**Kick-off memo: pallet label printer-applicator**

The purchasing body for public supply depots is tendering a framework for machines that print a pallet label and press it on the stopped, wrapped pallet. Depots do this by hand today, and misplaced labels hold up loads. We would build 100 a year.

What the machine must do:
- Print A5 labels, 148 x 210 mm upright, by thermal transfer. Depots buy the media separately: liner up to 168 mm wide, rolls up to 300 mm on 76 mm cores, ribbon on 1 inch cores.
- Label the near side or either end of a pallet, at least 50 mm from its vertical edges. The near side stands up to 1,100 mm from the centre of our floor fixing. The conveyor can stop the pallet where we ask.
- Set the label's lower edge anywhere from 900 to 1,100 mm above the floor, at installation.
- Press with up to 40 N. Wrapped loads are uneven, lean by up to 5 degrees and can stop skewed.
- Read each applied barcode back.
- Serve 120 pallets an hour, with two labels each.

Site and limits:
- Indoors, 5 to 40 °C, cardboard dust. 230 V, 700 W; air at 6 bar is available.
- Parked, it fits a floor area of 1,000 x 1,000 mm. Mass up to 150 kg, loaded.
- Emergency stop to EN ISO 13850, also triggered by the gate of the conveyor's fence.
- Operators change labels and ribbon without tools.
- Depot fitters do the repairs. Bearings, belts and motors must be trade sizes, obtainable for ten years from more than one source.
- Depots add small sensors and lamps of their own; leave a place for them.

Parts and assembly should cost no more than €9,000 a machine. Processes and suppliers are open.

## Design

**1. Where the label has to go**

I measure x from the column's centre toward the conveyor. An end label's middle lies 50 + 74 = 124 mm in from the pallet's corner, so at x = 1,224. A side label lies at x = 1,100. The label weighs about 5 g, so the 40 N press and the arm's own mass size everything.

**2. An arm that folds over itself**

- One swinging link loses. With its pivot at x = 435, an end label needs a radius of at least 789 mm. A side label straight ahead needs only 1,100 - 154 - 435 = 511 mm, and one link has one radius.
- A fixed linear rail that reaches x = 1,224 would stand in the pallets' lane.
- Two links of 450 mm reach every radius up to 900 mm, and a wrist turns the pad. Folded, the wrist parks 24 mm from the shoulder axis in plan, with the pad under the printer's peel edge.

All three axes stand upright, so no motor carries weight and none needs a holding brake. The inner link runs between two fork arms, with 2 mm above and below. The outer link passes over the fork, its underside 12 mm above the upper chassis plate.

**3. Torque at each joint**

Both large gearmotors stay in the fixed box. The elbow motor drives through a sleeve on the shoulder spindle and a 1:1 belt inside the inner link. It therefore holds the outer link's angle to the frame, and each motor sees only its own link as a lever.

| Axis | Needed for the press | Available |
|---|---|---|
| Shoulder | 40 N x 0.45 m = 18 N m | 17 rated, 40 peak |
| Elbow | 40 N x 0.45 m = 18 N m | 16 rated, 20 peak |
| Wrist | 40 N at the pad's edge x 0.08 m = 3.2 N m | 2 rated, 3 peak |

- The press is short, so shoulder and elbow may use their peak.
- The wrist is meant to give way: its current drops at contact, and the pad turns flat on to a skewed load.
- Gearbox and belt give 50 x 38/22 = 86:1. At 40 N m the shoulder belt pulls 40/0.0484 = 830 N, and the gearbox's output bearings take 1,100 N. That leaves (1,100 - 830)/2 = 135 N for the slack run; whether this is enough, and the belts' own rating, must be worked out.
- With estimated masses, the stretched arm puts about 70 N m on the shoulder. Two angular-contact bearings 51 mm apart share it as 1.4 kN each, on a 30 mm C45 spindle held at both ends.

The links are milled from 6061 aluminium with 4 mm walls. At 100 a year, castings would add patterns and still need their bearing seats milled.

**4. A pad that gives**

Two hardened 8 mm rods slide in four ball bushes against two springs. Each spring has about 0.7 N/mm. The pair gives 2 x 0.7 x 14 = 20 N when the pad is out and 2 x 0.7 x 29 = 41 N after 15 mm of travel. The pad rocks 8 degrees each way on a level pivot, and 5 mm of foam follows the wrap.

Two fans hold the label through 192 holes of 7 mm. With friction of 0.3 it needs only 0.05/0.3/0.0074 = 23 Pa, so I don't spend compressed air on a vacuum ejector; the fans' pressure and the label's curl are still to be measured. Air only blows the label from the peel edge on to the pad. A scanner under the pad looks up at 35 degrees and reads the label as the pad draws back.

**5. Height by clamps**

A motorised lift would serve one setting in the machine's life. Four split clamps on a 160 x 4 stainless tube hold the whole carriage instead, which serves the cost aim. At 8 N m each M10 nut gives about 4 kN. One clamp then holds 2 x 0.15 x 8 = 2.4 kN by friction, against a carriage of about 0.75 kN. The price is that the carriage must hang in a hoist, by a 20 mm eye, before the nuts are slackened. A fitter who forgets the hoist would drop about 75 kg. Here the design misses a need: before release the machine must get a self-locking screw that holds the carriage even then; it adds to the cost. Still to be worked out are the screw's bracket on the column, its way past the conduit over about 430 mm of travel, and a nut that a spanner reaches at every height.

The carrier plate is 10 mm aluminium: 0.24 m² weighs 6.5 kg, where steel would weigh 19 kg.

**6. Printer and web**

A complete bought print engine would tie ten years of spares to one maker, and take a large share of the cost aim. I buy the thermal head and build the rest from plates, bars and turned rollers.

- The front is three separate cheeks, so web and ribbon slide in from the side.
- Two springs of about 32 N press the head. A lever lifts it, and latches the door when shut.
- The nip roller swings open by hand. The outer reel flange is held by a thumb screw, and used liner comes off once a wire clasp is pulled out.
- Felt rings under springs set the tensions: about 0.09 N m for ribbon, 0.45 N m for liner and 0.7 N m on the label reel.
- If liner were half the web's thickness, a 300 mm roll would leave √(0.5 x (300² - 76²) + 70²) = 217 mm of it. The rewind disc is 250 mm.
- A slotted upright beside the printer takes the depots' own sensors.

**7. Power, stop and cables**

Servos and print head share one 48 V, 500 W supply, because the arm stands still while a label prints. A second supply gives 24 V, 150 W.

Stop button and gate open a two-channel relay. The drives brake the arm under power, and torque is removed after 0.5 s. While the outer link keeps its direction, stopping the shoulder from 90 degrees/s within 10 degrees takes about 7.1 rad/s² x 1.9 kg m² = 13 N m. Stopping both links at once, stretched, takes more, still to be calculated against the peak torques. Rubber ends the travel of shoulder, elbow and wrist.

An 11 mm arm cable runs under the shoulder and the inner link, loops round the elbow and ends at a 20-way strip. A 7 mm cable loops on to the head.

**8. Making**

- Plates, flanges, cheeks: laser-cut, then drilled and tapped in jigs.
- Links, fork housings, head arm, guide block: milled, mostly in two set-ups.
- Spindles, drums, rollers, spools: turned.
- Covers: laser-cut, folded and powder coated.
- Cable covers and scanner cradle: printed in PA12. Lever, handle and panel frame: printed in PETG.
- Bearings, belts, pulleys, gearmotors, drives, supplies, sensors: bought in trade sizes, but for the fork belts' width; the pulleys are then bored to fit.

**9. Assembly and service**

1. Weld the stand; clamp on the saddles, and screw the back plate to them.
2. Build the lower fork, with the shoulder belt laid in before its housing closes.
3. Build the inner link on its spindle, and lower it through the slack belt.
4. Fit upper housing, elbow motor, belt and upper chassis plate.
5. Screw on the outer link with wrist and pad.
6. Build printer, rollers and rewind on the carrier plate, and screw it to the upper clamps. The label reel follows, as it covers the upper two of those screws.
7. Run the cables, close the covers, thread the web, home the axes and teach the poses.

Motors slide in slots to tension the fork belts. The inner belt's idler is locked from underneath.

**10. Check against the brief**

- Media: met; 76 mm and 1 inch cores, 170 mm between flanges for 168 mm of liner, and flanges of 350 mm for a 300 mm roll.
- Side and both ends at 1,100 mm: met. With about 180 mm to draw back for reading, the worse end needs a radius of 860 mm of 900, and 105 degrees of wrist of 113. Each end needs its own stopping place.
- Lower edge 900 to 1,100 mm: met, about 800 to 1,230.
- Press of 40 N: met in the pad's middle, with 2 N m to spare at the elbow; missed at its edge, where the wrist needs 3.2 N m of 3 and the elbow 40 x 0.53 = 21 of 20. The wrist needs a stronger gearmotor, at full current again once the pad lies flat, and the elbow a stronger inner belt, as its motor equals the shoulder's, unless the buyer, not yet asked, wants 40 N in the middle only. Lean of 5 degrees: met, 8. Skewed loads: to be tested.
- Barcode read-back: to be tested.
- 240 labels an hour: to be tested. Printing takes 210/200 = 1.05 s and the longest elbow move about 1.2 s each way; 15 s are allowed.
- Parked area: met, 828 x 850 mm of 1,000 x 1,000 with the foot.
- Mass: met by estimate, 117 kg with a part-used roll and about 124 kg with a full one, of 150.
- 700 W: to be tested. Both supplies at full output would draw about 650/0.9 = 720 W. The printer board must therefore count the black dots of each line, and slow dark labels until the 48 V supply gives 400 W at most: (400 + 150)/0.9 = 611 W, which leaves room if the supplies fall short of the assumed 0.9. The drives need the same 400 W limit, as the moving arm could draw more.
- Emergency stop and gate: provided; stopping angle to be tested, and the circuit's performance level for EN ISO 13850 to be worked out. Temperature and dust: to be tested.
- Media change without tools: met, by lever, thumb screw and clasp.
- Repairs by depot fitters: to be tested, the inner belt first, as the fork must be opened for it.
- Trade sizes: met for bearings, motor faces and the other belts, but 12 mm isn't a standard HTD 8M width: the fork belts must be cut to order, or become 20 mm, with taller pulleys and fork housings. Second sources still to be confirmed.
- Place for add-ons: met, on 478 mm of slotted upright.
- €9,000: not costed. The clamps, the two equal gearmotors, the home-built printer and the lack of casting tools serve it.

Weak spots: a change of height needs a hoist. The head's converter could ask for 600 W where its supply may give 400 W, so very black labels print more slowly. The elbow must open before shoulder or wrist swings far, and only the control ensures that. This stays open: a switch at the elbow must hold the other two drives back until it has opened.

The model doesn't yet have the self-locking screw that holds the carriage.

design.py (build123d, millimetres) builds the pieces and their assembly, and ends with product, the parts list, where each made piece names the folder of its shop programs. Part 1 of 8:

FILE: design.py
"""Column-mounted pallet labeller: thermal transfer printer, reels, and a folding three-axis arm with a vacuum pad."""

import functools
import math

from build123d import *


def polar(radius, angle, about=(0, 0)):
    return about[0] + radius * math.cos(math.radians(angle)), about[1] + radius * math.sin(math.radians(angle))


def ring(count, circle, start=0, about=(0, 0)):
    """Spots on a bolt circle."""
    return [polar(circle / 2, start + k * 360 / count, about) for k in range(count)]


def corners(across, along, about=(0, 0)):
    """Four spots on a rectangle."""
    return [(about[0] + i * across / 2, about[1] + j * along / 2) for i in (-1, 1) for j in (-1, 1)]


def belt_centres(teeth, first, second, pitch):
    """Distance between two pulleys, from the tooth counts of the belt and the pulleys."""
    r1, r2, centres = first * pitch / math.tau, second * pitch / math.tau, teeth * pitch / 2
    for _ in range(20):
        lean = math.asin((r1 - r2) / centres)
        centres = (teeth * pitch - math.pi * (r1 + r2) - 2 * lean * (r1 - r2)) / 2 / math.cos(lean)
    return centres


def belt_legs(wheels):
    """The pitch line of an endless belt that goes clockwise round wheels (centre, radius); a wheel on its back has a negative radius.
    Runs and wraps take turns. Each is (length, wheel, heading at its start, whether it is a wrap)."""
    pairs = list(zip(wheels, wheels[1:] + wheels[:1]))
    leans = [math.asin((ra - rb) / math.dist(a, b)) for (a, ra), (b, rb) in pairs]
    headings = [math.atan2(b[1] - a[1], b[0] - a[0]) - lean for ((a, _), (b, _)), lean in zip(pairs, leans)]
    legs = []
    for (first, second), lean, heading, onward in zip(pairs, leans, headings, headings[1:] + headings[:1]):
        wrap = (heading - onward) * second[1] % (math.tau * abs(second[1]))
        legs += [(math.dist(first[0], second[0]) * math.cos(lean), first, math.degrees(heading), False), (wrap, second, math.degrees(heading), True)]
    return legs


def with_idler(teeth, pulley, centres, pitch, x, d):
    """Two equal pulleys, and between them an idler that presses on the belt's back until the belt is taut."""
    radius, y = pulley * pitch / math.tau, 0
    for _ in range(30):
        wheels = [((0, 0), radius), ((x, y), -d / 2 - BELT_BACK * pitch), ((centres, 0), radius)]
        y += 2 * (sum(leg[0] for leg in belt_legs(wheels)) - teeth * pitch)
    return wheels


# ---------------------------------------------------------------- standards
BELT_BACK = 0.23  # HTD: from the pitch line to the belt's back, in pitches
PITCH = {2.5: 0.45, 3: 0.5, 4: 0.7, 5: 0.8, 6: 1, 8: 1.25, 10: 1.5, 12: 1.75}  # ISO 261, coarse
CLEARANCE = {2.5: 2.9, 3: 3.4, 4: 4.5, 5: 5.5, 6: 6.6, 8: 9, 10: 11}  # ISO 273, medium
CAP_HEAD = {2.5: 4.5, 3: 5.5, 4: 7, 5: 8.5, 6: 10, 8: 13, 10: 16}  # ISO 4762
KEY = {2.5: 2, 3: 2.5, 4: 3, 5: 4, 6: 5, 8: 6, 10: 8}
SMALL_KEY = {3: 2, 4: 2.5, 5: 3, 6: 4, 8: 5, 10: 6}
SUNK_HEAD = 2.24  # ISO 10642: head over thread diameter
BEARINGS = {"F688": (8, 16, 5), "6901": (12, 24, 6), "6001": (12, 28, 8), "6002": (15, 32, 9), "6004": (20, 42, 12),
            "6006": (30, 55, 13), "7006": (30, 55, 13), "6806": (30, 42, 7), "6810": (50, 65, 7)}  # ISO 15: bore, outside, width
BEARING_FLANGE = (18, 1.1)  # F688
LEAD_IN = 0.5
PRESS = 0.02  # taken off a seat that grips its bearing or dowel (N7)
SEATS = {code: (bore, outside - (PRESS if outside > 25 else PRESS / 2), width) for code, (bore, outside, width) in BEARINGS.items()}
GRIP = 0.008  # put on a journal that grips its bearing (k5)
PUSH = 0.012  # taken off a standing journal that its bearings are pushed over (g6)
SLIP = 0.04  # taken off a shaft or spigot that slides into its hole
DIAMOND_D, DIAMOND_W, DIAMOND_LAND = 3.96, 2.6, 1  # a diamond pin beside a dowel only keeps the piece from turning, and takes up 0.12 in the holes' distance
DIAMOND_SHANK = 5  # its shoulder lies under the piece that it locates, so that it can't work out
SWITCH_PITCH, SWITCH_LENGTH, SWITCH_GAP = 0.5, 30, 0.5  # M5 x 0.5 inductive switches
NUT_THREAD, NUT_PITCH, NUT_D, NUT_H = 30, 1.5, 45, 7  # DIN 981 KM6
KEY_W, KEY_H, KEY_L, KEY_SUNK, KEYWAY_W, KEYWAY_TO = 8, 7, 18, 4, 8.02, 18.3  # DIN 6885 for a 30 shaft

# ---------------------------------------------------------------- stand
FOOT, FOOT_T, ANCHOR_SQUARE, ANCHOR_HOLE = 400, 15, 330, 18  # for M16 anchors
FOOT_FIXING = corners(90, 90)  # inside the column; they hold the plate while its edges are chamfered
GUSSET_L, GUSSET_H, GUSSET_T = 105, 100, 8
COLUMN_D, COLUMN_WALL, COLUMN_TOP = 160, 4, 1874
CAP_D, CAP_T = 170, 6
STOP_ANGLE, STOP_LEVELS, STOP_SIZE = -46, (703, 261), 26
CLAMP_LEVELS, CLAMP_T, CLAMP_RING, CLAMP_GAP = (1065, 1250, 1595, 1769), 20, 12, 4
STUD_Y, STUD_L, STUD_DEPTH, LUG_T = 104, 120, 20, 18
MOUNT_Y = -115  # the face of the saddles, which box and carrier plate are screwed to
EAR_END, EAR_W, EAR_SCREWS = 200, 27, (68, 185)
TIE_X, TIE_W, TIE_T = 68, 45, 20
TIE_L = CLAMP_LEVELS[2] - CLAMP_LEVELS[1] - CLAMP_T
TIE_SCREWS = [(TIE_X + side * 14, MOUNT_Y + TIE_T / 2) for side in (-1, 1)]
TIE_HOLES = [(TIE_X + side * 16, 185) for side in (-1, 1)]

# ---------------------------------------------------------------- arm axes
SHOULDER, LINK_L, LINK_W = (435, -250), 450, 110
INNER_ANGLE, OUTER_ANGLE = 230, 53  # parked, from +x
ELBOW = polar(LINK_L, INNER_ANGLE, SHOULDER)
WRIST = polar(LINK_L, OUTER_ANGLE, ELBOW)

# ---------------------------------------------------------------- box and fork
BOX_LEFT, BOX_RIGHT, BOX_FRONT, BOX_BOTTOM, BOX_TOP = -112, 205, -295, 854, 1297
BOX_W, BOX_X = BOX_RIGHT - BOX_LEFT, (BOX_LEFT + BOX_RIGHT) / 2
SHEET, BEND_R, SEAM, LAP = 1.5, 1.5, 0.5, 4
BACK_T = 8
BACK_FACE = MOUNT_Y - BACK_T
CHASSIS_T, LOWER_CHASSIS, UPPER_CHASSIS = 10, 1012, 1160
FLOOR = LOWER_CHASSIS + CHASSIS_T
STOREY = UPPER_CHASSIS - FLOOR
ROOF = UPPER_CHASSIS + CHASSIS_T
FORK_W, HOUSING_H, HOUSING_FLOOR, HOUSING_BORE, HOUSING_MOUTH = 116, 22, 2, 108, 84
FORK_SCREW_X, FORK_SCREW_Y = (228, 259, 290), 51
FORK_DOWELS, FORK_DOWEL_L = [(x, SHOULDER[1] + FORK_SCREW_Y) for x in (213, 305)], 40  # through web, housing and chassis plate, they line up the spindle's two bores
FORK_PIN_SINK = FORK_DOWEL_L - HOUSING_H - CHASSIS_T
FRONT_FORK_SCREWS = [(x, SHOULDER[1] - FORK_SCREW_Y) for x in FORK_SCREW_X]
REAR_FORK_SCREWS = [(x, SHOULDER[1] + FORK_SCREW_Y) for x in FORK_SCREW_X]
PORTS_X, PORT_D = (339, 361), 12  # belt inspection ports in the upper fork arm
WEB_END, WEB_T, WEB_H = 372, 12, STOREY - 2 * HOUSING_H
WEB_FACE, BUFFER_X = SHOULDER[1] + FORK_SCREW_Y - WEB_T / 2, 360
SHOULDER_STOP, BUFFER_D, BUFFER_H, STOP_ARM_T, STOP_ARM_W, STOP_ARM_SCREWS_X = 178, 20, 30, 20, 25, (318, 340)  # behind the link
OUTER_BUFFER = polar(LINK_W / 2 + BUFFER_H, INNER_ANGLE + SHOULDER_STOP + 90, polar(85, INNER_ANGLE + SHOULDER_STOP, SHOULDER))
SIDE_T, NOTCH_TO = 10, SHOULDER[1] + 44  # the belts pass in front of this line
SIDE_X = BOX_RIGHT - SIDE_T / 2
SIDE_SCREWS = [(SIDE_X, -195), (SIDE_X, -140)]
PILLAR, PILLAR_D = (-95, -276), 16
CHASSIS_SCREWS_X = (-98, 105, 180)
COVER_SCREWS_Z = {"bottom": (880, 985), "middle": (1055, 1127), "top": (1232, 1280)}
STOP_BUTTON, STOP_BUTTON_HOLE = (-52, -182), 22.5  # IEC 60947-5-1, 22 mm
VALVE, VALVE_SCREWS = (-9, 872), 35
AIR_INLET, AIR_INLET_HOLE = (-66, -270), 14
MAIN_SWITCH, MAIN_SWITCH_CUT = (-235, 935), (22, 30)  # in the left wall
ARM_CABLE_EXITS = [(-205, 1000), (-235, 1000)]  # in the right wall
CABLE_SLOT = 12  # opens a grommet's hole to the edge, so that a cover comes off its cables
CONDUIT_ENTRIES, CONDUIT_THREAD = ((150, 1208), (150, 885)), 32  # in the back plate
SUPPLY_48, SUPPLY_48_SIZE = (12, 945), (232, 81, 31)
SUPPLY_24, SUPPLY_24_SIZE = (-22, 1232), (159, 97, 30)
SUPPLY_SCREWS = [corners(size[0] - 12, size[1] - 12, middle) for middle, size in ((SUPPLY_48, SUPPLY_48_SIZE), (SUPPLY_24, SUPPLY_24_SIZE))]
DRIVES, DRIVE_SIZE, DRIVE_SCREWS = ((-40, 1105), (110, 1105)), (118, 76, 34), 110
BREAKER, RELAY, DIN_SCREWS = (165, 952), (108, 1240), 36  # each on a short rail
EARTH_STUDS = [(190, 896), (76, 1285), (0, 888)]  # on the back plate, one for each hood's wire and one for the cord's
MAINS_CLIP, MAINS_CLIP_T, MAINS_CLIP_SCREWS = (60, 874), 8, [(0, side * 9) for side in (-1, 1)]
RESET_BUTTON, RESET_HOLE = (-178, 1215), 16  # in the top hood's left wall
BOTTOM_STUD, TOP_STUD = (178, -215), (-175, 1275)  # earth: in the bottom hood's floor and the top hood's left wall
CABLE_WAYS, CABLE_WAY_D = [(-40, -186), (98, -186)], 40  # through both chassis plates
CONTROLLER, CONTROLLER_SIZE, BOARD_T, BOARD_LIFT = (95, -240), (170, 100), 1.6, 8
SOCKET_POST = (-5, 29)  # backs a board where its plugs are pushed in
CONTROLLER_SCREWS = [*corners(CONTROLLER_SIZE[0] - 10, CONTROLLER_SIZE[1] - 10), SOCKET_POST]
PLUG_ROW = 41  # the sockets stand in a row along a board's edge
CONTROLLER_PLUGS = {"supply": -68, "relay": -52, "elbow drive": -34, "valve": -18, "home": -5, "shoulder drive": 12, "arm": 40, "printer": 66}
LINE_PLUG = (58, -39)  # signals to and from the conveyor's control
CLIP = (SHOULDER[0] - 70, SHOULDER[1] + 22)

# ---------------------------------------------------------------- belt drives
BELT_PITCH, BELT_W, PULLEY_H, PULLEY_FLANGE = 5, 15, 19, 1.2  # in the link: 500 N at the elbow's peak torque
FORK_PITCH, FORK_BELT_W, MOTOR_FLANGE = 8, 12, 2.5  # in the fork: 830 N at the shoulder's peak torque
MOTOR_TEETH, JOINT_TEETH, LINK_TEETH = 22, 38, 50
SHOULDER_BELT, ELBOW_BELT, LINK_BELT = 112, 140, 232
SHOULDER_MOTOR = (SHOULDER[0] - belt_centres(SHOULDER_BELT, JOINT_TEETH, MOTOR_TEETH, FORK_PITCH), SHOULDER[1])
ELBOW_MOTOR = (SHOULDER[0] - belt_centres(ELBOW_BELT, JOINT_TEETH, MOTOR_TEETH, FORK_PITCH), SHOULDER[1])
LOWER_PULLEY, LINK_PULLEY, UPPER_PULLEY = 1024, 1094, 1139  # undersides
SERVO, SERVO_GEAR_L, SERVO_L, SERVO_PILOT, SERVO_CIRCLE, SERVO_SHAFT, SERVO_SHAFT_L = 60, 78, 68, 40, 52, 14, 35
PULLEY_LIFT, PULLEY_HUB = 18, 9  # from the gearbox's face to the pulley's lower flange
MOTOR_PLATE, MOTOR_PLATE_T, MOTOR_SLOTS, TENSION = (120, 70), 6, (100, 36), 6
MOTOR_POST, MOTOR_WINDOW = UPPER_PULLEY - PULLEY_LIFT - FLOOR, 66

# ---------------------------------------------------------------- inner link and shoulder
INNER_BOTTOM, INNER_SEAM, INNER_TOP = 1046, 1089, 1136
LOWER_SHELL_H, UPPER_SHELL_H = INNER_SEAM - INNER_BOTTOM, INNER_TOP - INNER_SEAM
WALL, EDGE_R, SEAM_EDGE, POCKET_R = 4, 3, 0.8, 9
SHELL_SCREWS = [(x, side * 49) for x in (70, 225, 380) for side in (-1, 1)]
SHELL_DOWELS, DOWEL_D, DOWEL_L = [(150, -49), (300, 49)], 4, 16
BOSS_D, SHELL_SINK = 12, 21
SPINDLE_D, SPINDLE_END, SPINDLE_COLLAR = 30, 20, 3
HUB_D, HUB_FLANGE, HUB_FLANGE_T, HUB_CIRCLE, BEARING_LAND = 66, 92, 6, 78, 48
HUB_BOTTOM = FLOOR + SPINDLE_COLLAR
SLEEVE_D, SLEEVE_WAY, SLEEVE_SPIGOT, SLEEVE_CIRCLE, SLEEVE_LAND, SLEEVE_TOP = 70, 72, 48, 60, 38, 1150
SHOULDER_MARK = polar(HUB_CIRCLE / 2, INNER_ANGLE + 90)  # home switch under the pulley, from the axis
SHOULDER_SECTOR, SECTOR_W, SECTOR_DEPTH = (95, 115), 6, 3  # the switch lies under this groove on one side of home and under metal on the other
IDLER_X, IDLER_D, IDLER_FOOT = 187, 40, 12
IDLER_SLOT, IDLER_RECESS = 12, (13, 8)  # the idler slides across the link, and is locked from underneath
LINK_WHEELS = with_idler(LINK_BELT, LINK_TEETH, LINK_L, BELT_PITCH, IDLER_X, IDLER_D)
IDLER = (IDLER_X, round(LINK_WHEELS[1][0][1], 2))
SADDLE_COVER, SADDLE_COVER_SIZE = (378, 19), (72, 38, 28)  # the cable cover under the link
SADDLE_COVER_SCREWS = [(SADDLE_COVER[0] + side * 24, SADDLE_COVER[1] - side * 12) for side in (-1, 1)]

# ---------------------------------------------------------------- elbow and outer link
ELBOW_LOW_BEARING, ELBOW_HIGH_BEARING, ELBOW_BOSS, LAND_T = 1054, 1121, 66, 4
LOWER_BOSS, UPPER_BOSS = ELBOW_LOW_BEARING + BEARINGS["6006"][2] + LAND_T - INNER_BOTTOM, ELBOW_HIGH_BEARING - LAND_T - INNER_SEAM  # their free ends, in the shells
PIN_HEAD, PIN_HEAD_H, PIN_BORE, PIN_TOP = 37, 4, 16, 1171
PIN_BOTTOM = ELBOW_LOW_BEARING - PIN_HEAD_H
JOINT_GAP, SEAL_T = 3.6, 4  # the felt is squeezed by a tenth, so that it wipes without braking the joint
DRUM_BOSS = ELBOW_HIGH_BEARING + BEARINGS["6006"][2]
DRUM_FLOOR, DRUM_RECESS, DRUM_CIRCLE, DRUM_SPIGOT, DRUM_NOSE = 1162, 58, 78, 66, 38
KEY_LEVELS = (LINK_PULLEY + PULLEY_H / 2, 1147)
ELBOW_MARK = 45  # home switch, from the axis
ELBOW_STOPS, ELBOW_PIN_AT, ELBOW_PIN, ELBOW_RUBBER = (-203, 1.5), (34.5, 140), (8, 24), (12, 11)  # a pin in a rubber sleeve runs in a groove of the drum
ELBOW_STOP = polar(*ELBOW_PIN_AT, (LINK_L, 0))
STOP_PLAY = 0.3  # between a stop's sleeve and the walls of its groove
OUTER_BOTTOM, OUTER_TOP = 1182, 1228
OUTER_H = OUTER_TOP - OUTER_BOTTOM
WELL_D, WELL_FLOOR, LID_D, LID_T, LID_CIRCLE = 90, 5, 103, 2, 96
CAVITY_FROM, COVER_T, COVER_LEDGE = 58, 2, 2
COVER_SCREWS = [(x, side * 48) for x in (90, 240, 390) for side in (-1, 1)]
ARM_CABLE_ENTRY, GROMMET_HOLE, HEAD_CABLE_EXIT = (76, 0), 16, (366, 0)
STRIP, STRIP_WAYS, STRIP_SCREWS = (240, 0), 20, 110  # terminal strip under the link's top

# ---------------------------------------------------------------- wrist and pad
WRIST_D, WRIST_BOTTOM, WRIST_TOP, HEAD_TOP, HEAD_END = 90, OUTER_TOP + JOINT_GAP, 1294, 1325, 85
HEAD_H = HEAD_TOP - WRIST_TOP
POST_BASE, POST_BASE_H, POST_CIRCLE, POST_H, POST_WALL, MOTOR_WAY, POST_PILOT = 80, 15, 70, 60, 6, 56, 60
WRIST_BEARINGS, WRIST_CIRCLE, WRIST_MARK = (1245, 1274), 77, 35  # undersides
WRIST_STOP, WRIST_PIN_AT, WRIST_PIN_SINK, WRIST_RUBBER = 113, 20.5, 5, (8, 10)  # each way from straight: a pin in a rubber sleeve runs in a groove of the head arm
WRIST_SECTOR = (238, 295)  # the home switch lies under this groove on one side of home and under metal on the other
GEAR_D, GEAR_L, GEAR_PILOT, GEAR_CIRCLE, GEAR_SHAFT, GEAR_SHAFT_L = 36, 43, 22, 28, 8, 24  # 36 mm planetary face
NEMA, NEMA_L, NEMA_SCREWS, ENCODER_L = 42, 40, 31, 12  # NEMA 17
HEAD_CABLE_WAY, HOOD_SIZE, HOOD_X = (64, 0), (46, 30, 25), 48
HOOD_SCREWS = [(HOOD_X - 14, side * 10) for side in (-1, 1)]
PAD_W, PAD_H, PAD_MIDDLE, PAD_FACE = 160, 220, 1246, 153.6  # takes an A5 label; the face is measured from the wrist axis
FOAM_T, FACE_T, PLENUM_T, PLENUM_FLOOR, PLENUM_RIM, PLENUM_END = 5, 3, 13, 5, 9, 14
PAD_BACK = PAD_FACE - FOAM_T - FACE_T - PLENUM_T
PAD_TRAVEL, PAD_TILT, CARRIER_T, CARRIER_H = 15, 8, 16, 35
PAD_PIVOT = PAD_BACK - CARRIER_T / 2 * math.cos(math.radians(PAD_TILT)) - CARRIER_H / 2 * math.sin(math.radians(PAD_TILT))
ROD_D, ROD_L, ROD_Y, BLOCK_L, BLOCK_W, BLOCK_BOTTOM = 8, 64, 44, 36, 108, 1234
BALL_BUSH = (15, 17)  # LM8S
BLOCK_BACK = PAD_PIVOT - CARRIER_T / 2 - ROD_L
BLOCK_SCREWS = [(x, side * 31) for x in (58, 77) for side in (-1, 1)]
BLOCK_PLUG, NOTCH_FLOOR = (72, 1264), 16
CONTACT, FLAG_D, FLAG_L = (BLOCK_L - 9, 12), 6, 50  # a steel pin comes under the switch when the pad has given 4
CONTACT_FACE = FLAG_D / 2 + SWITCH_GAP
PLUNGERS, PLUNGER_D, PLUNGER_L, PLUNGER_PIN, PLUNGER_STROKE = corners(128, 22), 8, 22, 3.5, 3  # they hold the pad upright until the pallet tilts it
PIVOT_PLAY = 0.5
FAN, FAN_T, FAN_SCREWS, FAN_BORE, FAN_Z, FAN_WAY = 80, 20, 71.5, 76, 66, 58
FACE_SCREWS = [(side * (PAD_W - PLENUM_RIM) / 2, z) for side in (-1, 1) for z in (-100, 0, 100)]
SUCTION_PITCH, SUCTION_D, SUCTION_GRID = 12, 7, (12, 16)
YOKE_T, YOKE_H, YOKE_FROM, YOKE_SCREWS_Z = 3, 70, 113, (-24, 24)
SCANNER, CRADLE_SIZE = (122, -45), (54, 44, 38)
SCANNER_SIZE, SCANNER_AT, SCANNER_TILT, SCANNER_FIXING = (28, 34, 20), (8, -19), 35, (-8, 4)
SCANNER_SCREWS = [(SCANNER[0] - 20, SCANNER[1] + side * 14) for side in (-1, 1)]
SHELF_T, SHELF_SCREWS = 3, [(PAD_BACK + PLENUM_T / 2, y) for y in (-12, 12)]

# ---------------------------------------------------------------- carrier plate: x, height over its lower edge, and depth out from its face
DECK_T, DECK_BOTTOM = 10, 1358
DECK_OUTLINE = [(347, 0, 3), (622, 0, 3), (622, 135, 8), (598, 150, 8), (598, 334, 3), (560, 334, 10), (560, 660, 40), (510, 700, 40), (430, 700, 40), (347, 545, 30), (347, 472, 10),
                (260, 472, 20), (215, 560, 20), (46, 560, 20), (46, 237, 5), (285, 237, 20), (314, 281, 20), (314, 352, 8), (347, 352, 8)]
UPRIGHT_X, UPRIGHT_W, UPRIGHT_T, UPRIGHT_L, UPRIGHT_SCREWS = 377, 60, 20, 478, (60, 250, 440)  # 20 x 60 slotted profile
WEB_FROM, WEB_W, WEB_GAUGE = 26, 168, 0.3
REEL, FLANGE_D, FLANGE_T, LABEL_ROLL_D = (134, 418), 350, 3, 196
FLANGE_TURN, WINDOW, WINDOW_ANGLE, FLANGE_CIRCLE = 85, (60, 157), 47, 86
REEL_D, REEL_COLLAR, REEL_FROM, REEL_TO, REEL_BEARINGS = 75, 96, 4.5, 222, (8, 206)
REEL_CORE = 76.2  # 3 inch core
LEAF_T, LEAF_W, LEAF_H, LEAF_FREE, LEAF_R, LEAF_FROM = 0.8, 8, 3.2, 3, 4, 55  # leaf springs grip the cores of labels and ribbon; free, they stand 3 higher
LEAF_FOOT, LEAF_RAMP, LEAF_CROWN, REEL_LEAVES = 12, 25, 28, (0, 90, 180, 270)
LEAF_L = LEAF_FOOT + 2 * LEAF_RAMP + LEAF_CROWN
FELT_T, FELT_SQUEEZE = 3, 0.1  # each felt is loaded by a spring
BRAKE_D, BRAKE_T, BRAKE_FROM, NOSE_D, NOSE_TO = 60, 6, REEL_TO + FELT_T - FELT_SQUEEZE, 12, 248  # the reel's brake, on the nose of its axle
BRAKE_KNOB_D, BRAKE_KNOB, CLUTCH_SPRING_L = 44, (236, 258), 20
INNER_FLANGE, OUTER_FLANGE = WEB_FROM - 1 - FLANGE_T, WEB_FROM + WEB_W + 1
LOCK_D, LOCK_H, LOCK_SCREW = 100, 20, 11
DANCER_ROLLER, DANCER_L, DANCER_ANGLE, DANCER_SWING = (183, 610), 140, 68, 12
DANCER = polar(-DANCER_L, DANCER_ANGLE, DANCER_ROLLER)
DANCER_W, DANCER_FROM, DANCER_T, DANCER_STOP_AT, DANCER_SPRING_AT = 20, 1, 16, 62, 36
DANCER_HUB, DANCER_SET_SCREW = 26, 9.5
DANCER_SPRING_L, DANCER_SPRING_SINK, DANCER_SPRING_HOLE, DANCER_SEAT, DANCER_SEAT_PITCH = 38, 4, 12.5, (30, 12, 20), 21
STOP_HEAD = CAP_HEAD[6]
DANCER_STOPS = [polar((DANCER_W + STOP_HEAD) / 2, DANCER_ANGLE + swing + side, polar(DANCER_STOP_AT, DANCER_ANGLE + swing, DANCER)) for swing, side in ((0, 90), (-DANCER_SWING, -90))]
DANCER_SPRING = polar(DANCER_W / 2 - DANCER_SPRING_SINK, DANCER_ANGLE - 90, polar(DANCER_SPRING_AT, DANCER_ANGLE, DANCER))
DANCER_SEAT_AT = polar(DANCER_SPRING_L - DANCER_SPRING_SINK + DANCER_SEAT[1] / 2, DANCER_ANGLE - 90, DANCER_SPRING)
DANCER_SEAT_SCREWS = [polar(side * DANCER_SEAT_PITCH / 2, DANCER_ANGLE, DANCER_SEAT_AT) for side in (-1, 1)]
LINER_ROLLER, GUIDE_ROLLER = (369, 520), (425, 326)
ROLLER_D, ROLLER_BORE, ROLLER_FROM, ROLLER_L, KNOB_D, KNOB_H = 30, 20, 20, 180, 34, 17
REWIND, DISC_D, MANDREL_D, MANDREL_TO, LINER_ROLL_D, DISC_CIRCLE = (478, 626), 250, 70, 222, 150, 58
MANDREL_RECESS, MANDREL_BORE, MANDREL_BUSH = (42, 12), 21, (14, 15)
CLIP_D, CLIP_R, CLIP_TO, CLIP_SINK, CLIP_ANGLE = 4, 10, 235, 30, 15  # a wire clasp: the liner is wound over it, and lies loose once it is pulled out
CLIP_LEGS = (MANDREL_D / 2 + CLIP_D / 2 - 2 * CLIP_R, MANDREL_D / 2 + CLIP_D / 2)
SPARE_PORT, SPARE_PORT_D = (465, 420), 30
FACE_PLATE, FACE_PLATE_T = [(407.5, 245, 3), (560, 245, 3), (560, 477, 3), (407.5, 477, 3)], 3
FACE_PLATE_SCREWS = [(427, 460), (534, 460), (534, 380), (550, 322)]
FACE_PLATE_HOLES = [(480, 465), (453, 445), (483, 449), (423, 404), (465, 369), (507, 328), (519, 278), (542, 426), (542, 406)]
HOIST_EYE, HOIST_EYE_D = (205, 532), 20  # over the carriage's centre of mass
QUILL_D, QUILL_L, QUILL_CIRCLE, QUILL_BEARINGS, QUILL_WAY = 56, 50, 45, (-18, -40), 20  # bearing housings behind the plate
SHAFT_D, SHAFT_HEAD, SHAFT_TO, ADAPTER_T = 12, 16, 92, 5
CLUTCH_D, CLUTCH_FACE, CLUTCH_SCREW, CLUTCH_STEP = 44, 10, 5.5, SHAFT_TO + 1  # mandrel and spools turn on their shafts, and are driven or braked through felt
SPOOL_FROM = CLUTCH_FACE + FELT_T - FELT_SQUEEZE
SHAFT_FROM = -DECK_T - QUILL_L + 1
JUNCTION, JUNCTION_SIZE = (255, 305), (100, 84, 80)  # behind the plate
JUNCTION_SCREWS = corners(80, 64)
LOOP_EXIT = (278, 276)

# ---------------------------------------------------------------- printer
PRINTER_LEFT, PRINTER_RIGHT, PRINTER_H, PRINTER_DEPTH, CHEEK_T, CHEEK_FROM = 407, 598, 243, 200, 6, 497
PRINTER_FACE = PRINTER_DEPTH + CHEEK_T
WEB_X = 571.5  # the platen's side of the web on its way down
PLATEN_D, PLATEN_CORE, PLATEN_BORE, PLATEN_W, PLATEN_FLOAT, NIP_D = 20, 12, 12.04, 176, 0.2, 14
PLATEN = (WEB_X + PLATEN_D / 2, 30)
NIP_SQUEEZE = 0.15  # into the platen's rubber
NIP = polar((PLATEN_D + NIP_D) / 2 - NIP_SQUEEZE, -10, PLATEN)
NIP_ROLLER_AT, NIP_BAR_AT, NIP_POST_AT, NIP_SWING = (26, 255), (18, 297), (16, 235), 70  # on the nip's arms, from their pivot; the spring passes over centre halfway
NIP_PIVOT = polar(-NIP_ROLLER_AT[0], NIP_ROLLER_AT[1], NIP)
NIP_ARM_T, NIP_ARM_R, NIP_BAR_D, NIP_FROM, NIP_SPRING_LEVEL = 4, 6, 8, 20, 14
NIP_POST, NIP_ANCHOR = polar(*NIP_POST_AT, NIP_PIVOT), polar(70, 90, NIP_PIVOT)
NIP_STOP = polar(NIP_ARM_R + CAP_HEAD[4] / 2, NIP_BAR_AT[1] + NIP_SWING + 90, polar(12, NIP_BAR_AT[1] + NIP_SWING, NIP_PIVOT))
BEAM, BEAM_SIZE = (583, 108), (12, 120)  # carries the platen's outer end
BEAM_SCREWS, BEAM_DOWELS = [(BEAM[0], h) for h in (59, 117, 157)], [(BEAM[0], h) for h in (88, 137)]
PIN_SINK = 10  # how far a frame dowel is pressed into the beam or the bridge
PEEL_SECTION, PEEL_SCREW = [(0, 0.6), (0.9, 0.6), (11.4, 15.6), (11.4, 17), (0, 17)], (WEB_X + 4, 12)
PEEL_PIN, PEEL_PIN_SIZE = (WEB_X + 2.3, 6), (2, 10)  # keeps the bar from turning on its screws
RIBBON_GAUGE = 0.2
HEAD_X = WEB_X - WEB_GAUGE - RIBBON_GAUGE
PRINT_HEAD, PRINT_HEAD_FROM, PRINT_HEAD_SCREWS = (7, 34, 172), 22, [(44, w) for w in (40, 110, 180)]  # 6 inch head
FLAP_T, FLAP_FROM, FLAP_TO, FLAP_PLAY, FLAP_FLOAT, HEAD_LIFT = 12, 24, 74, 1.2, 1, 9  # its outer pin floats, so that the head lies flat on the platen
FLAP_PIVOT, FLAP_PIN_L, FLAP_CABLE_WAY = (HEAD_X - PRINT_HEAD[0] - FLAP_T / 2, 68), 30, (57, 17)
FLAP_END_GAP, FLAP_PIN_OUT = 0.2, 5  # the head cheek keeps the flap in its place across the web, and the lift arm in reach of its switch
BRIDGE_T, BRIDGE_FROM, BRIDGE_H, HEAD_SPRINGS = 20, 22, 30, [(35, 55), (35, 136)]  # their moment about the inner pin is that of an even print line
HEAD_SPRING_SINK, SPRING_PLUG, ACCESS_D = (12, 5), 12, 7  # a screw plug sets each spring, and a key reaches the head's screws through the bridge
BRIDGE_FACE = FLAP_PIVOT[0] - (FLAP_T / 2 / math.cos(math.radians(HEAD_LIFT)) + (FLAP_PIVOT[1] - FLAP_FROM) * math.tan(math.radians(HEAD_LIFT)))
BRIDGE = (BRIDGE_FACE - BRIDGE_T / 2, BRIDGE_FROM + BRIDGE_H / 2)
BRIDGE_SCREWS, BRIDGE_DOWELS = [(BRIDGE[0], BRIDGE[1] + side * 8.5) for side in (-1, 1)], [(BRIDGE[0] + side * 5.5, BRIDGE[1]) for side in (-1, 1)]
HEAD_SPRING_L = FLAP_PIVOT[0] - FLAP_T / 2 - BRIDGE_FACE + sum(HEAD_SPRING_SINK)
GUIDE_D, SPIGOT_D, SPIGOT_L = 10, 8, 3.5  # each rod stands in a seat of the carrier plate
RIBBON_IN, RIBBON_OUT = (HEAD_X - GUIDE_D / 2, 84), (524, 9)
WEB_IN, LINER_OUT = (WEB_X - WEB_GAUGE - GUIDE_D / 2, 220), (586, 232)
CHEEK_RODS, FREE_RODS = [WEB_IN, (505, 226), (505, 140)], [RIBBON_IN, RIBBON_OUT, LINER_OUT]  # ribbon and web slide in over the free rods' ends, and between the three cheeks
LEVER, LEVER_SWING, LEVER_T, LEVER_SHAFT_D, JOURNAL_D, CROSS_PIN = (505, 26), 50, 10, 10, 8, (3, 20)  # it lifts the head by 5, and shut it latches the door
LEVER_OUTLINE, LEVER_FROM = [(489, 10, 8), (520, 10, 8), (520, 100, 4), (489, 113, 2)], PRINTER_FACE + CHEEK_T + 0.5
CAM_T, CAM_HUB, CAM_D, CAM_AT, CAM_STOP_AT = 8, 20, 32, (17, 132), (15.5, 107)  # it ends 12 degrees past centre
LEVER_STOP, CAM_TO = polar(*CAM_STOP_AT, LEVER), FLAP_PLAY + CAM_T
LIFT_NOSE, LIFT_W, LIFT_SCREW, HEAD_SWITCH = (505.5, 56.5), 10, (FLAP_PIVOT[0], 45), (515, 56)  # the arm that the cam lifts covers a switch while the head is down
HEAD_CHEEK = [(CHEEK_FROM, 18, 4), (538, 18, 5), (546, 24, 5), (566, 24, 3), (566, 73, 3), (556, 88, 5), (511, 105, 3), (511, 55, 20), (CHEEK_FROM, 36, 8)]  # passes a full roll of used ribbon
PLATEN_CHEEK = [(569, 0, 2), (606, 0, 2), (606, 36, 6), (613, 44, 8), (613, 60, 8), (PRINTER_RIGHT, 70, 8), (PRINTER_RIGHT, 170, 3), (575, 170, 3), (575, 44, 5), (571.5, 40, 5), (571.5, 21, 2), (569, 18, 2)]
RIBBON_SUPPLY, RIBBON_TAKE_UP, RIBBON_ROLLS = (451, 164), (464, 70), (70, 54)
SPOOL_D, SPOOL_TO, CORE_BORE = 25, 197, 25.4  # takes a 1 inch core
SPOOL_COLLAR, SPOOL_BORE, SPOOL_SHAFT_D, SPOOL_BUSH, SPOOL_FELT = 48, 13, 8, (10, 10), 32
SPOOL_SHOULDER, MANDREL_SHOULDER = 20, 25  # ISO 7379 shoulder screws, tightened home, fix the clutch springs' lengths
SPOOL_SPRING_L = SHAFT_TO + SPOOL_SHOULDER - CLUTCH_STEP - 1.6
SPOOL_MARKS = 40  # a switch counts the holes on this circle, and so sees the ribbon end or break
RIBBON_SWITCH = polar(SPOOL_MARKS / 2, 0, RIBBON_SUPPLY)
PLATEN_TEETH, STEPPER_TEETH, PLATEN_BELT, PLATEN_RUN, FINE_PITCH, FINE_W, FINE_PULLEY_H = 24, 16, 85, 112, 3, 9, 12.7
STEPPER = polar(belt_centres(PLATEN_BELT, PLATEN_TEETH, STEPPER_TEETH, FINE_PITCH), PLATEN_RUN, PLATEN)
STEPPER_SCREWS = ring(4, NEMA_SCREWS * math.sqrt(2), PLATEN_RUN + 45, STEPPER)
FINE_PULLEY, STEPPER_POST = -DECK_T - 2, 25  # the pulleys' front faces
AIR_TUBE, AIR_TUBE_D, AIR_TUBE_BORE, AIR_TUBE_FROM, JETS = (590, 8), 6, 4, -25, range(40, 181, 20)
GAP_SENSOR, PANEL_CABLE_WAY, HEAD_LEAD_WAY, PHOTOCELL_WAY = (561, 170), (530, 180), (522, 86), (BEAM[0], 174)
GAP_SENSOR_SCREWS = [(GAP_SENSOR[0], GAP_SENSOR[1] + side * 7) for side in (-1, 1)]
HOOD_SCREWS_H, HOOD_FLANGE = (64, 127, 190), 20
HINGES_H, HINGE_L, HINGE_W, HINGE_T, KNUCKLE_D, DOOR_SWING = (40, 215), 30, 22, 2, 5, 110
DOOR_AXIS, HINGE_SCREWS = (PRINTER_LEFT - KNUCKLE_D / 2, PRINTER_FACE - HINGE_T / 2), [(14, side * 9) for side in (-1, 1)]
WINDOW_OUTLINE = [(PRINTER_LEFT, 0, 10), (482, 0, 3), (482, 34, 5), (504, 54, 5), (504, PRINTER_H, 3), (PRINTER_LEFT, PRINTER_H, 3), (PRINTER_LEFT, 188, 30), (PRINTER_LEFT - 7, RIBBON_SUPPLY[1], 45), (PRINTER_LEFT, 140, 30)]
HANDLE_OUTLINE, HANDLE_T, HANDLE_SCREWS = [(488, 116, 2), (503.5, 116, 2), (503.5, PRINTER_H, 2), (488, PRINTER_H, 2)], 10, [(493, 135), (493, 225)]
PANEL_OUTLINE, PANEL_H, PANEL_RIM, PANEL_FACE_T = [(506, 124, 3), (569, 101, 3), (569, PRINTER_H, 3), (506, PRINTER_H, 3)], 23, 3.5, 2
PANEL_SCREWS = [(514, 235), (559, 235), (545, 118)]
DISPLAY, DISPLAY_VIEW, DISPLAY_BOARD, DISPLAY_SCREWS = (531, 178), (17, 64), (36, 80), (31, 75)  # 16 x 2 character module
KEYS, KEY_CAP, LAMP = [(556.5, h) for h in (199, 177, 155)], 11, (541, 133)
KEY_BOARD, KEY_BOARD_SIZE, KEY_BOARD_LIFT, DISPLAY_LIFT = (537.5, 177), (53, 98), 3, 5
SENSOR_BAR, SENSOR_BAR_SIZE = (590, 13), (76, 18, 14)
SENSOR_BAR_SCREWS, PHOTOCELL = [(584, 16), (600, 11)], (616, 22)
PHOTOCELL_SCREWS = [(PHOTOCELL[0] + side * 6, 13) for side in (-1, 1)]
REAR_COVER, REAR_COVER_SIZE, REAR_DEPTH = (473.5, 167), (249, 332), 160
COVER_POSTS, REAR_GROMMETS, HOSE_ENTRY, GLAND_DEPTH = [(362, 18), (362, 318), (584, 318)], (70, 293, 268), 548, 22
PRINTER_BOARD, PRINTER_BOARD_SIZE = (470, 262), (170, 100)
PRINTER_PLUGS = {"supply": -68, "link": -51, "ribbon": -33, "platen": -16, "panel": 5, "head": 30, "gap": 52, "photocell": 66}
SWITCH_PLUGS, SWITCH_ROW = {"head switch": -45, "ribbon switch": -30, "converter": -15}, -39
CONVERTER, CONVERTER_SIZE = (393, 150), (100, 80, 39)  # feeds the print head from 48 V; behind the plate
CONVERTER_SCREWS = corners(CONVERTER_SIZE[1] - 12, CONVERTER_SIZE[0] - 12, CONVERTER)
PRINTER_BOARD_SCREWS = [*corners(PRINTER_BOARD_SIZE[0] - 10, PRINTER_BOARD_SIZE[1] - 10), SOCKET_POST]
PRINTER_BOARD_POSTS = [(PRINTER_BOARD[0] + x, PRINTER_BOARD[1] - y) for x, y in PRINTER_BOARD_SCREWS]  # the board faces backward

# ---------------------------------------------------------------- frames
DECK = Plane(origin=(0, MOUNT_Y - DECK_T, DECK_BOTTOM), x_dir=(1, 0, 0), z_dir=(0, -1, 0)).location
BACK = Plane(origin=(0, BACK_FACE, 0), x_dir=(1, 0, 0), z_dir=(0, -1, 0)).location
INNER = Pos(*SHOULDER) * Rot(0, 0, INNER_ANGLE)
OUTER = Pos(*ELBOW) * Rot(0, 0, OUTER_ANGLE)
HEAD = Pos(*WRIST)
PAD = HEAD * Plane(origin=(PAD_BACK, 0, PAD_MIDDLE), x_dir=(0, 1, 0), z_dir=(1, 0, 0)).location
FLIP = Rot(180, 0, 0)
UP = (Align.CENTER, Align.CENTER, Align.MIN)
CUT = Mode.SUBTRACT


# ---------------------------------------------------------------- features
def on(face, level, spots):
    """Places on a face, with z pointing out of it. A spot gives the other two coordinates, in the order x, y, z."""
    axis, out = "XYZ".index(face[1]), 1 if face[0] == "+" else -1
    return [Plane(origin=(*spot[:axis], level, *spot[axis:]), x_dir=(0, 1, 0) if axis == 0 else (1, 0, 0), z_dir=[out * (k == axis) for k in range(3)]).location for spot in spots]


def shifted(spots, by, sign=1):
    return [(x + sign * by[0], y + sign * by[1]) for x, y in spots]


def outline(points):
    """A face from its corners: (x, y), or (x, y, radius) where the corner is round."""
    edges, ends = [], []
    for k, point in enumerate(points):
        here, radius = Vector(*point[:2]), point[2] if len(point) > 2 else 0
        back, ahead = [(Vector(*points[j % len(points)][:2]) - here).normalized() for j in (k - 1, k + 1)]
        half = math.radians(back.get_angle(ahead)) / 2
        ends.append((here + back * (radius / math.tan(half)), here + ahead * (radius / math.tan(half))))
        if radius:
            edges.append(Edge.make_three_point_arc(ends[-1][0], here + (back + ahead).normalized() * (radius / math.sin(half) - radius), ends[-1][1]))
    edges += [Edge.make_line(ends[k - 1][1], ends[k][0]) for k in range(len(points))]
    face = Face(Wire.combine(edges)[0])
    return face if face.normal_at().Z > 0 else -face


def arc_slot(radius, angles, width):
    """A round-ended slot along an arc about the origin."""
    first, last = angles
    edges = [Edge.make_three_point_arc(*[polar(radius + side * width / 2, angle) for angle in (first, (first + last) / 2, last)]) for side in (-1, 1)]
    edges += [Edge.make_three_point_arc(*[polar(width / 2, angle + way * k, polar(radius, angle)) for k in (0, 90, 180)]) for angle, way in ((first, -1), (last, 1))]
    face = Face(Wire.combine(edges)[0])
    return face if face.normal_at().Z > 0 else -face


def stop_groove(radius, angles, pin, play=STOP_PLAY):
    """Radius, angles and width of a groove whose ends meet a pin at these angles."""
    lost = math.degrees(play / radius)
    return radius, (angles[0] + lost, angles[1] - lost), pin + 2 * play


def half_section(points):
    """Half of a turned piece's section: (diameter, z), or (diameter, z, chamfer)."""
    line = []
    for k, point in enumerate(points):
        here = Vector(point[0] / 2, 0, point[1])
        ways = [(Vector(points[j % len(points)][0] / 2, 0, points[j % len(points)][1]) - here).normalized() for j in (k - 1, k + 1)]
        line += [here + way * point[2] for way in ways] if len(point) > 2 else [here]
    return Face(Wire.make_polygon(line))


def turn(points):
    revolve(half_section(points), Axis.Z)


def plate(face, thickness, level=0, mode=Mode.ADD):
    extrude(face.moved(Pos(0, 0, level)), thickness, dir=(0, 0, 1), mode=mode)


def block(size, at=(0, 0, 0), mode=Mode.ADD):
    """A box that stands on its place."""
    with Locations(at):
        Box(*size, align=UP, mode=mode)


def boss(places, d, height):
    with Locations(*places):
        Cylinder(d / 2, height, align=UP)


def sink(places, steps):
    """A stepped hole at each place: (diameter, depth) from the mouth down."""
    tool = Solid.revolve(half_section([(0, 0), *[(d, -depth) for d, depth in steps], *([(0, -steps[-1][1])] if steps[-1][0] else [])]), 360, Axis.Z)
    with Locations(*places):
        add(tool, mode=CUT)


def drill(places, d, depth, point=False):
    sink(places, [(d, 0), (d, depth), *([(0, depth + 0.3 * d)] if point else [])])


def seat(places, d, depth):
    """A bore with a lead-in."""
    sink(places, [(d + 2 * LEAD_IN, 0), (d, LEAD_IN), (d, depth)])


def tap(places, m, depth):
    """A blind thread, with its core hole three pitches deeper."""
    core, deep = round((m - PITCH[m]) * 20) / 20, depth + 3 * PITCH[m]
    sink(places, [(m, 0), (m, depth), (core, depth), (core, deep), (0, deep + 0.3 * core)])


def tap_through(places, m, depth):
    drill(places, m, depth)


def clear(places, m, depth):
    drill(places, CLEARANCE[m], depth)


def counterbore(places, m, head, depth):
    wide = CAP_HEAD[m] + (1 if m != 5 and m != 3 else 1.5)
    sink(places, [(wide, 0), (wide, head), (CLEARANCE[m], head), (CLEARANCE[m], depth)])


def countersink(places, m, depth):
    sink(places, [(SUNK_HEAD * m, 0), (CLEARANCE[m], (SUNK_HEAD * m - CLEARANCE[m]) / 2), (CLEARANCE[m], depth)])


def fold(points, thickness=SHEET, radius=BEND_R):
    """The section of a folded sheet, from its outside line, which turns left by a right angle at each corner."""
    ways = [(Vector(*b) - Vector(*a)).normalized() for a, b in zip(points, points[1:])]
    inward = [Vector(-way.Y, way.X) * thickness for way in ways]
    inside = [Vector(*p) + shift for p, shift in zip(points, [inward[0], *(a + b for a, b in zip(inward, inward[1:])), inward[-1]])]
    return outline([points[0], *[(*p, radius + thickness) for p in points[1:-1]], points[-1],
                    tuple(inside[-1])[:2], *[(p.X, p.Y, radius) for p in inside[-2:0:-1]], tuple(inside[0])[:2]])


def tray(width, height, depth, lids, lap=0):
    """A folded cover, face down on z = 0: two sides, and a lid at +y or -y for each of lids. The lids overlap the sides' edges."""
    corner = BEND_R + SHEET + 1
    low, high = [side * (height / 2 - (corner if side in lids else 0)) for side in (-1, 1)]
    extrude(Plane.XZ.offset(-high) * fold([(-width / 2, depth + lap), (-width / 2, 0), (width / 2, 0), (width / 2, depth + lap)]), high - low, dir=(0, -1, 0))
    for side in lids:
        line = [(0, 0), (side * height / 2, 0), (side * height / 2, depth)][::side]
        extrude(Plane.YZ.offset(corner - width / 2) * fold(line), width - 2 * corner, dir=(1, 0, 0))
        block((width, SHEET, depth - corner - 1), (0, side * (height - SHEET) / 2, corner + 1))
        for x in (-1, 1):
            block((SHEET, 2 * corner, depth + lap - corner - 1), (x * (width - SHEET) / 2, side * (height / 2 - SHEET - 0.3 - corner), corner + 1))


def open_slots(places, length):
    """Slots through a cover's wall, from each place along its x."""
    with Locations(*places):
        Box(length, CABLE_SLOT, SHEET, align=(Align.MIN, Align.CENTER, Align.MAX), mode=CUT)


def round_inside(sketch, radius):
    """Rounds the corners of a pocket, where the cutter can't reach."""
    sharp = [v for v in sketch.vertices() if len(ways := [e.tangent_at(Vector(v)) for e in sketch.edges() if e.distance_to(v) < 1e-5]) == 2 and abs(ways[0].dot(ways[1])) < 0.99]
    fillet(sharp, radius)


# ================================================================ stand
def make_foot():
    with BuildPart() as foot:
        with BuildSketch():
            RectangleRounded(FOOT, FOOT, 20)
        extrude(amount=FOOT_T)
        drill(on("+Z", FOOT_T, corners(ANCHOR_SQUARE, ANCHOR_SQUARE)), ANCHOR_HOLE, FOOT_T)
        drill(on("+Z", FOOT_T, [(0, 0)]), 100, FOOT_T)  # vents and drains the column
        clear(on("+Z", FOOT_T, FOOT_FIXING), 5, FOOT_T)
    return foot.part


def make_gusset():
    with BuildPart() as gusset:
        plate(outline([(12, 0), (GUSSET_L, 0), (GUSSET_L, 15), (15, GUSSET_H), (0, GUSSET_H), (0, 12)]), GUSSET_T)
    return gusset.part

def make_column():
    with BuildPart() as column:
        Cylinder(COLUMN_D / 2, COLUMN_TOP - FOOT_T, align=UP)
        Cylinder(COLUMN_D / 2 - COLUMN_WALL, COLUMN_TOP - FOOT_T, align=UP, mode=CUT)
        tap_through(on("+X", COLUMN_D / 2, [(0, z - FOOT_T) for z in STOP_LEVELS]), 6, 2 * COLUMN_WALL)
    return column.part


def make_column_cap():
    with BuildPart() as cap:
        Cylinder(CAP_D / 2, CAP_T, align=UP)  # its rim ends the carriage's way up
    return cap.part


def make_stop_block():
    with BuildPart() as stop:
        with BuildSketch():
            with Locations((STOP_SIZE / 2 - 4, 0)):
                RectangleRounded(STOP_SIZE + 4, STOP_SIZE, 2)
            with Locations((-COLUMN_D / 2, 0)):
                Circle(COLUMN_D / 2, mode=CUT)
        extrude(amount=STOP_SIZE / 2, both=True)
        clear(on("+X", STOP_SIZE - 2, [(0, 0)]), 6, STOP_SIZE)
        drill(on("+Z", STOP_SIZE / 2, [(14, 8)]), 5.5, STOP_SIZE)  # for the conduit's tie
    return stop.part


def make_saddle():
    outer, lug = COLUMN_D / 2 + CLAMP_RING, STUD_Y + 10
    with BuildPart() as saddle:
        with BuildSketch():
            Circle(outer)
            add(outline([(0, MOUNT_Y), (EAR_END, MOUNT_Y, 4), (EAR_END, MOUNT_Y + EAR_W, 8), (95, MOUNT_Y + EAR_W, 20), (72, -50), (36, 75), (36, lug, 6), (0, lug)]))
            Circle(COLUMN_D / 2, mode=CUT)
            with Locations((CLAMP_GAP / 2, 0)):
                Rectangle(COLUMN_D, 2 * COLUMN_D, align=(Align.MAX, Align.CENTER), mode=CUT)
        extrude(amount=CLAMP_T)
        tap(on("-X", CLAMP_GAP / 2, [(side * STUD_Y, CLAMP_T / 2) for side in (-1, 1)]), 10, STUD_DEPTH + 3)
        tap(on("-Y", MOUNT_Y, [(x, CLAMP_T / 2) for x in EAR_SCREWS]), 8, 19)
        clear(on("+Z", CLAMP_T, TIE_SCREWS), 6, CLAMP_T)
    return saddle.part


def make_strap():
    lug = STUD_Y + 10
    with BuildPart() as strap:
        with BuildSketch():
            Circle(COLUMN_D / 2 + CLAMP_RING)
            with Locations((-CLAMP_GAP / 2, 0)):
                RectangleRounded(2 * LUG_T, 2 * lug, 2)
            Circle(COLUMN_D / 2, mode=CUT)
            with Locations((-CLAMP_GAP / 2, 0)):
                Rectangle(COLUMN_D, 2 * COLUMN_D, align=(Align.MIN, Align.CENTER), mode=CUT)
        extrude(amount=CLAMP_T)
        clear(on("+X", -CLAMP_GAP / 2, [(side * STUD_Y, CLAMP_T / 2) for side in (-1, 1)]), 10, LUG_T)
    return strap.part


def make_tie_bar():
    ends = shifted(TIE_SCREWS, (TIE_X, MOUNT_Y + TIE_T / 2), -1)
    with BuildPart() as bar:
        block((TIE_W, TIE_T, TIE_L))
        tap(on("+Z", TIE_L, ends) + on("-Z", 0, ends), 6, 17)
        clear(on("-Y", -TIE_T / 2, shifted(TIE_HOLES, (TIE_X, 0), -1)), 6, TIE_T)
    return bar.part


# ================================================================ box and fork
def make_back_plate():  # x and z of the machine, face on z = 0
    left, right, low, high = BOX_LEFT + SHEET, BOX_RIGHT - SHEET, BOX_BOTTOM + SHEET, BOX_TOP - SHEET
    with BuildPart() as back:
        plate(outline([(left, low, 2), (right, low, 2), (right, high, 2), (left, high, 2)]), BACK_T, -BACK_T)
        countersink(on("+Z", 0, [(x, z + CLAMP_T / 2) for x in EAR_SCREWS for z in CLAMP_LEVELS[:2]]), 8, BACK_T)
        countersink(on("-Z", -BACK_T, [(x, z + CHASSIS_T / 2) for x in CHASSIS_SCREWS_X for z in (LOWER_CHASSIS, UPPER_CHASSIS)]), 5, BACK_T)
        tap_through(on("+Z", 0, SUPPLY_SCREWS[0] + SUPPLY_SCREWS[1]), 4, BACK_T)
        tap_through(on("+Z", 0, [(x + side * DRIVE_SCREWS / 2, z) for x, z in DRIVES for side in (-1, 1)]), 4, BACK_T)
        tap_through(on("+Z", 0, [(x + side * DIN_SCREWS / 2, z) for x, z in (BREAKER, RELAY) for side in (-1, 1)]), 4, BACK_T)
        tap_through(on("+Z", 0, EARTH_STUDS), 5, BACK_T)
        tap_through(on("+Z", 0, shifted(MAINS_CLIP_SCREWS, MAINS_CLIP)), 4, BACK_T)
        drill(on("+Z", 0, CONDUIT_ENTRIES), CONDUIT_THREAD + 0.5, BACK_T)
        tap(on("-X", left, [(z, -BACK_T / 2) for levels in COVER_SCREWS_Z.values() for z in levels]), 4, 9)
        tap(on("+X", right, [(z, -BACK_T / 2) for z in COVER_SCREWS_Z["bottom"] + COVER_SCREWS_Z["top"]]), 4, 9)
    return back.part


def chassis(outside):
    """What both chassis plates share. outside is the face that the screws' heads lie in."""
    level, front, rear = CHASSIS_T if outside == "+Z" else 0, SHOULDER[1] - FORK_W / 2, SHOULDER[1] + FORK_W / 2
    plate(outline([(BOX_LEFT - 2, front, 3), (SHOULDER[0], front), (SHOULDER[0], rear), (BOX_RIGHT, rear, 8), (BOX_RIGHT, BACK_FACE), (BOX_LEFT - 2, BACK_FACE)]), CHASSIS_T)
    boss(on("+Z", 0, [SHOULDER]), FORK_W, CHASSIS_T)
    drill(on("+Z", CHASSIS_T, [SHOULDER]), SPINDLE_END, CHASSIS_T)
    drill(on("+Z", CHASSIS_T, CABLE_WAYS), CABLE_WAY_D, CHASSIS_T)
    countersink(on(outside, level, FRONT_FORK_SCREWS + REAR_FORK_SCREWS + [PILLAR]), 5, CHASSIS_T)
    countersink(on(outside, level, SIDE_SCREWS), 4, CHASSIS_T)
    drill(on(outside, level, FORK_DOWELS), DOWEL_D + 0.02, CHASSIS_T)
    tap(on("+Y", BACK_FACE, [(x, CHASSIS_T / 2) for x in CHASSIS_SCREWS_X]), 5, 14)


def make_lower_chassis():
    with BuildPart() as lower:
        chassis("-Z")
        with BuildSketch():  # ways for the shoulder motor's pulley and the elbow motor's body
            with Locations(SHOULDER_MOTOR):
                SlotCenterToCenter(TENSION, MOTOR_WINDOW)
            with Locations(ELBOW_MOTOR):
                RectangleRounded(SERVO + 20, SERVO + 10, 6)
        extrude(amount=CHASSIS_T, mode=CUT)
        tap_through(on("+Z", CHASSIS_T, corners(*MOTOR_SLOTS, SHOULDER_MOTOR) + shifted([SHOULDER_MARK], SHOULDER)), 5, CHASSIS_T)
        countersink(on("-Z", 0, corners(*MOTOR_SLOTS, ELBOW_MOTOR)), 5, CHASSIS_T)
        tap_through(on("+Z", CHASSIS_T, [CLIP]), 4, CHASSIS_T)
    return lower.part


def make_upper_chassis():
    with BuildPart() as upper:
        chassis("+Z")
        tap_through(on("+Z", CHASSIS_T, shifted(CONTROLLER_SCREWS, CONTROLLER)), 3, CHASSIS_T)
    return upper.part
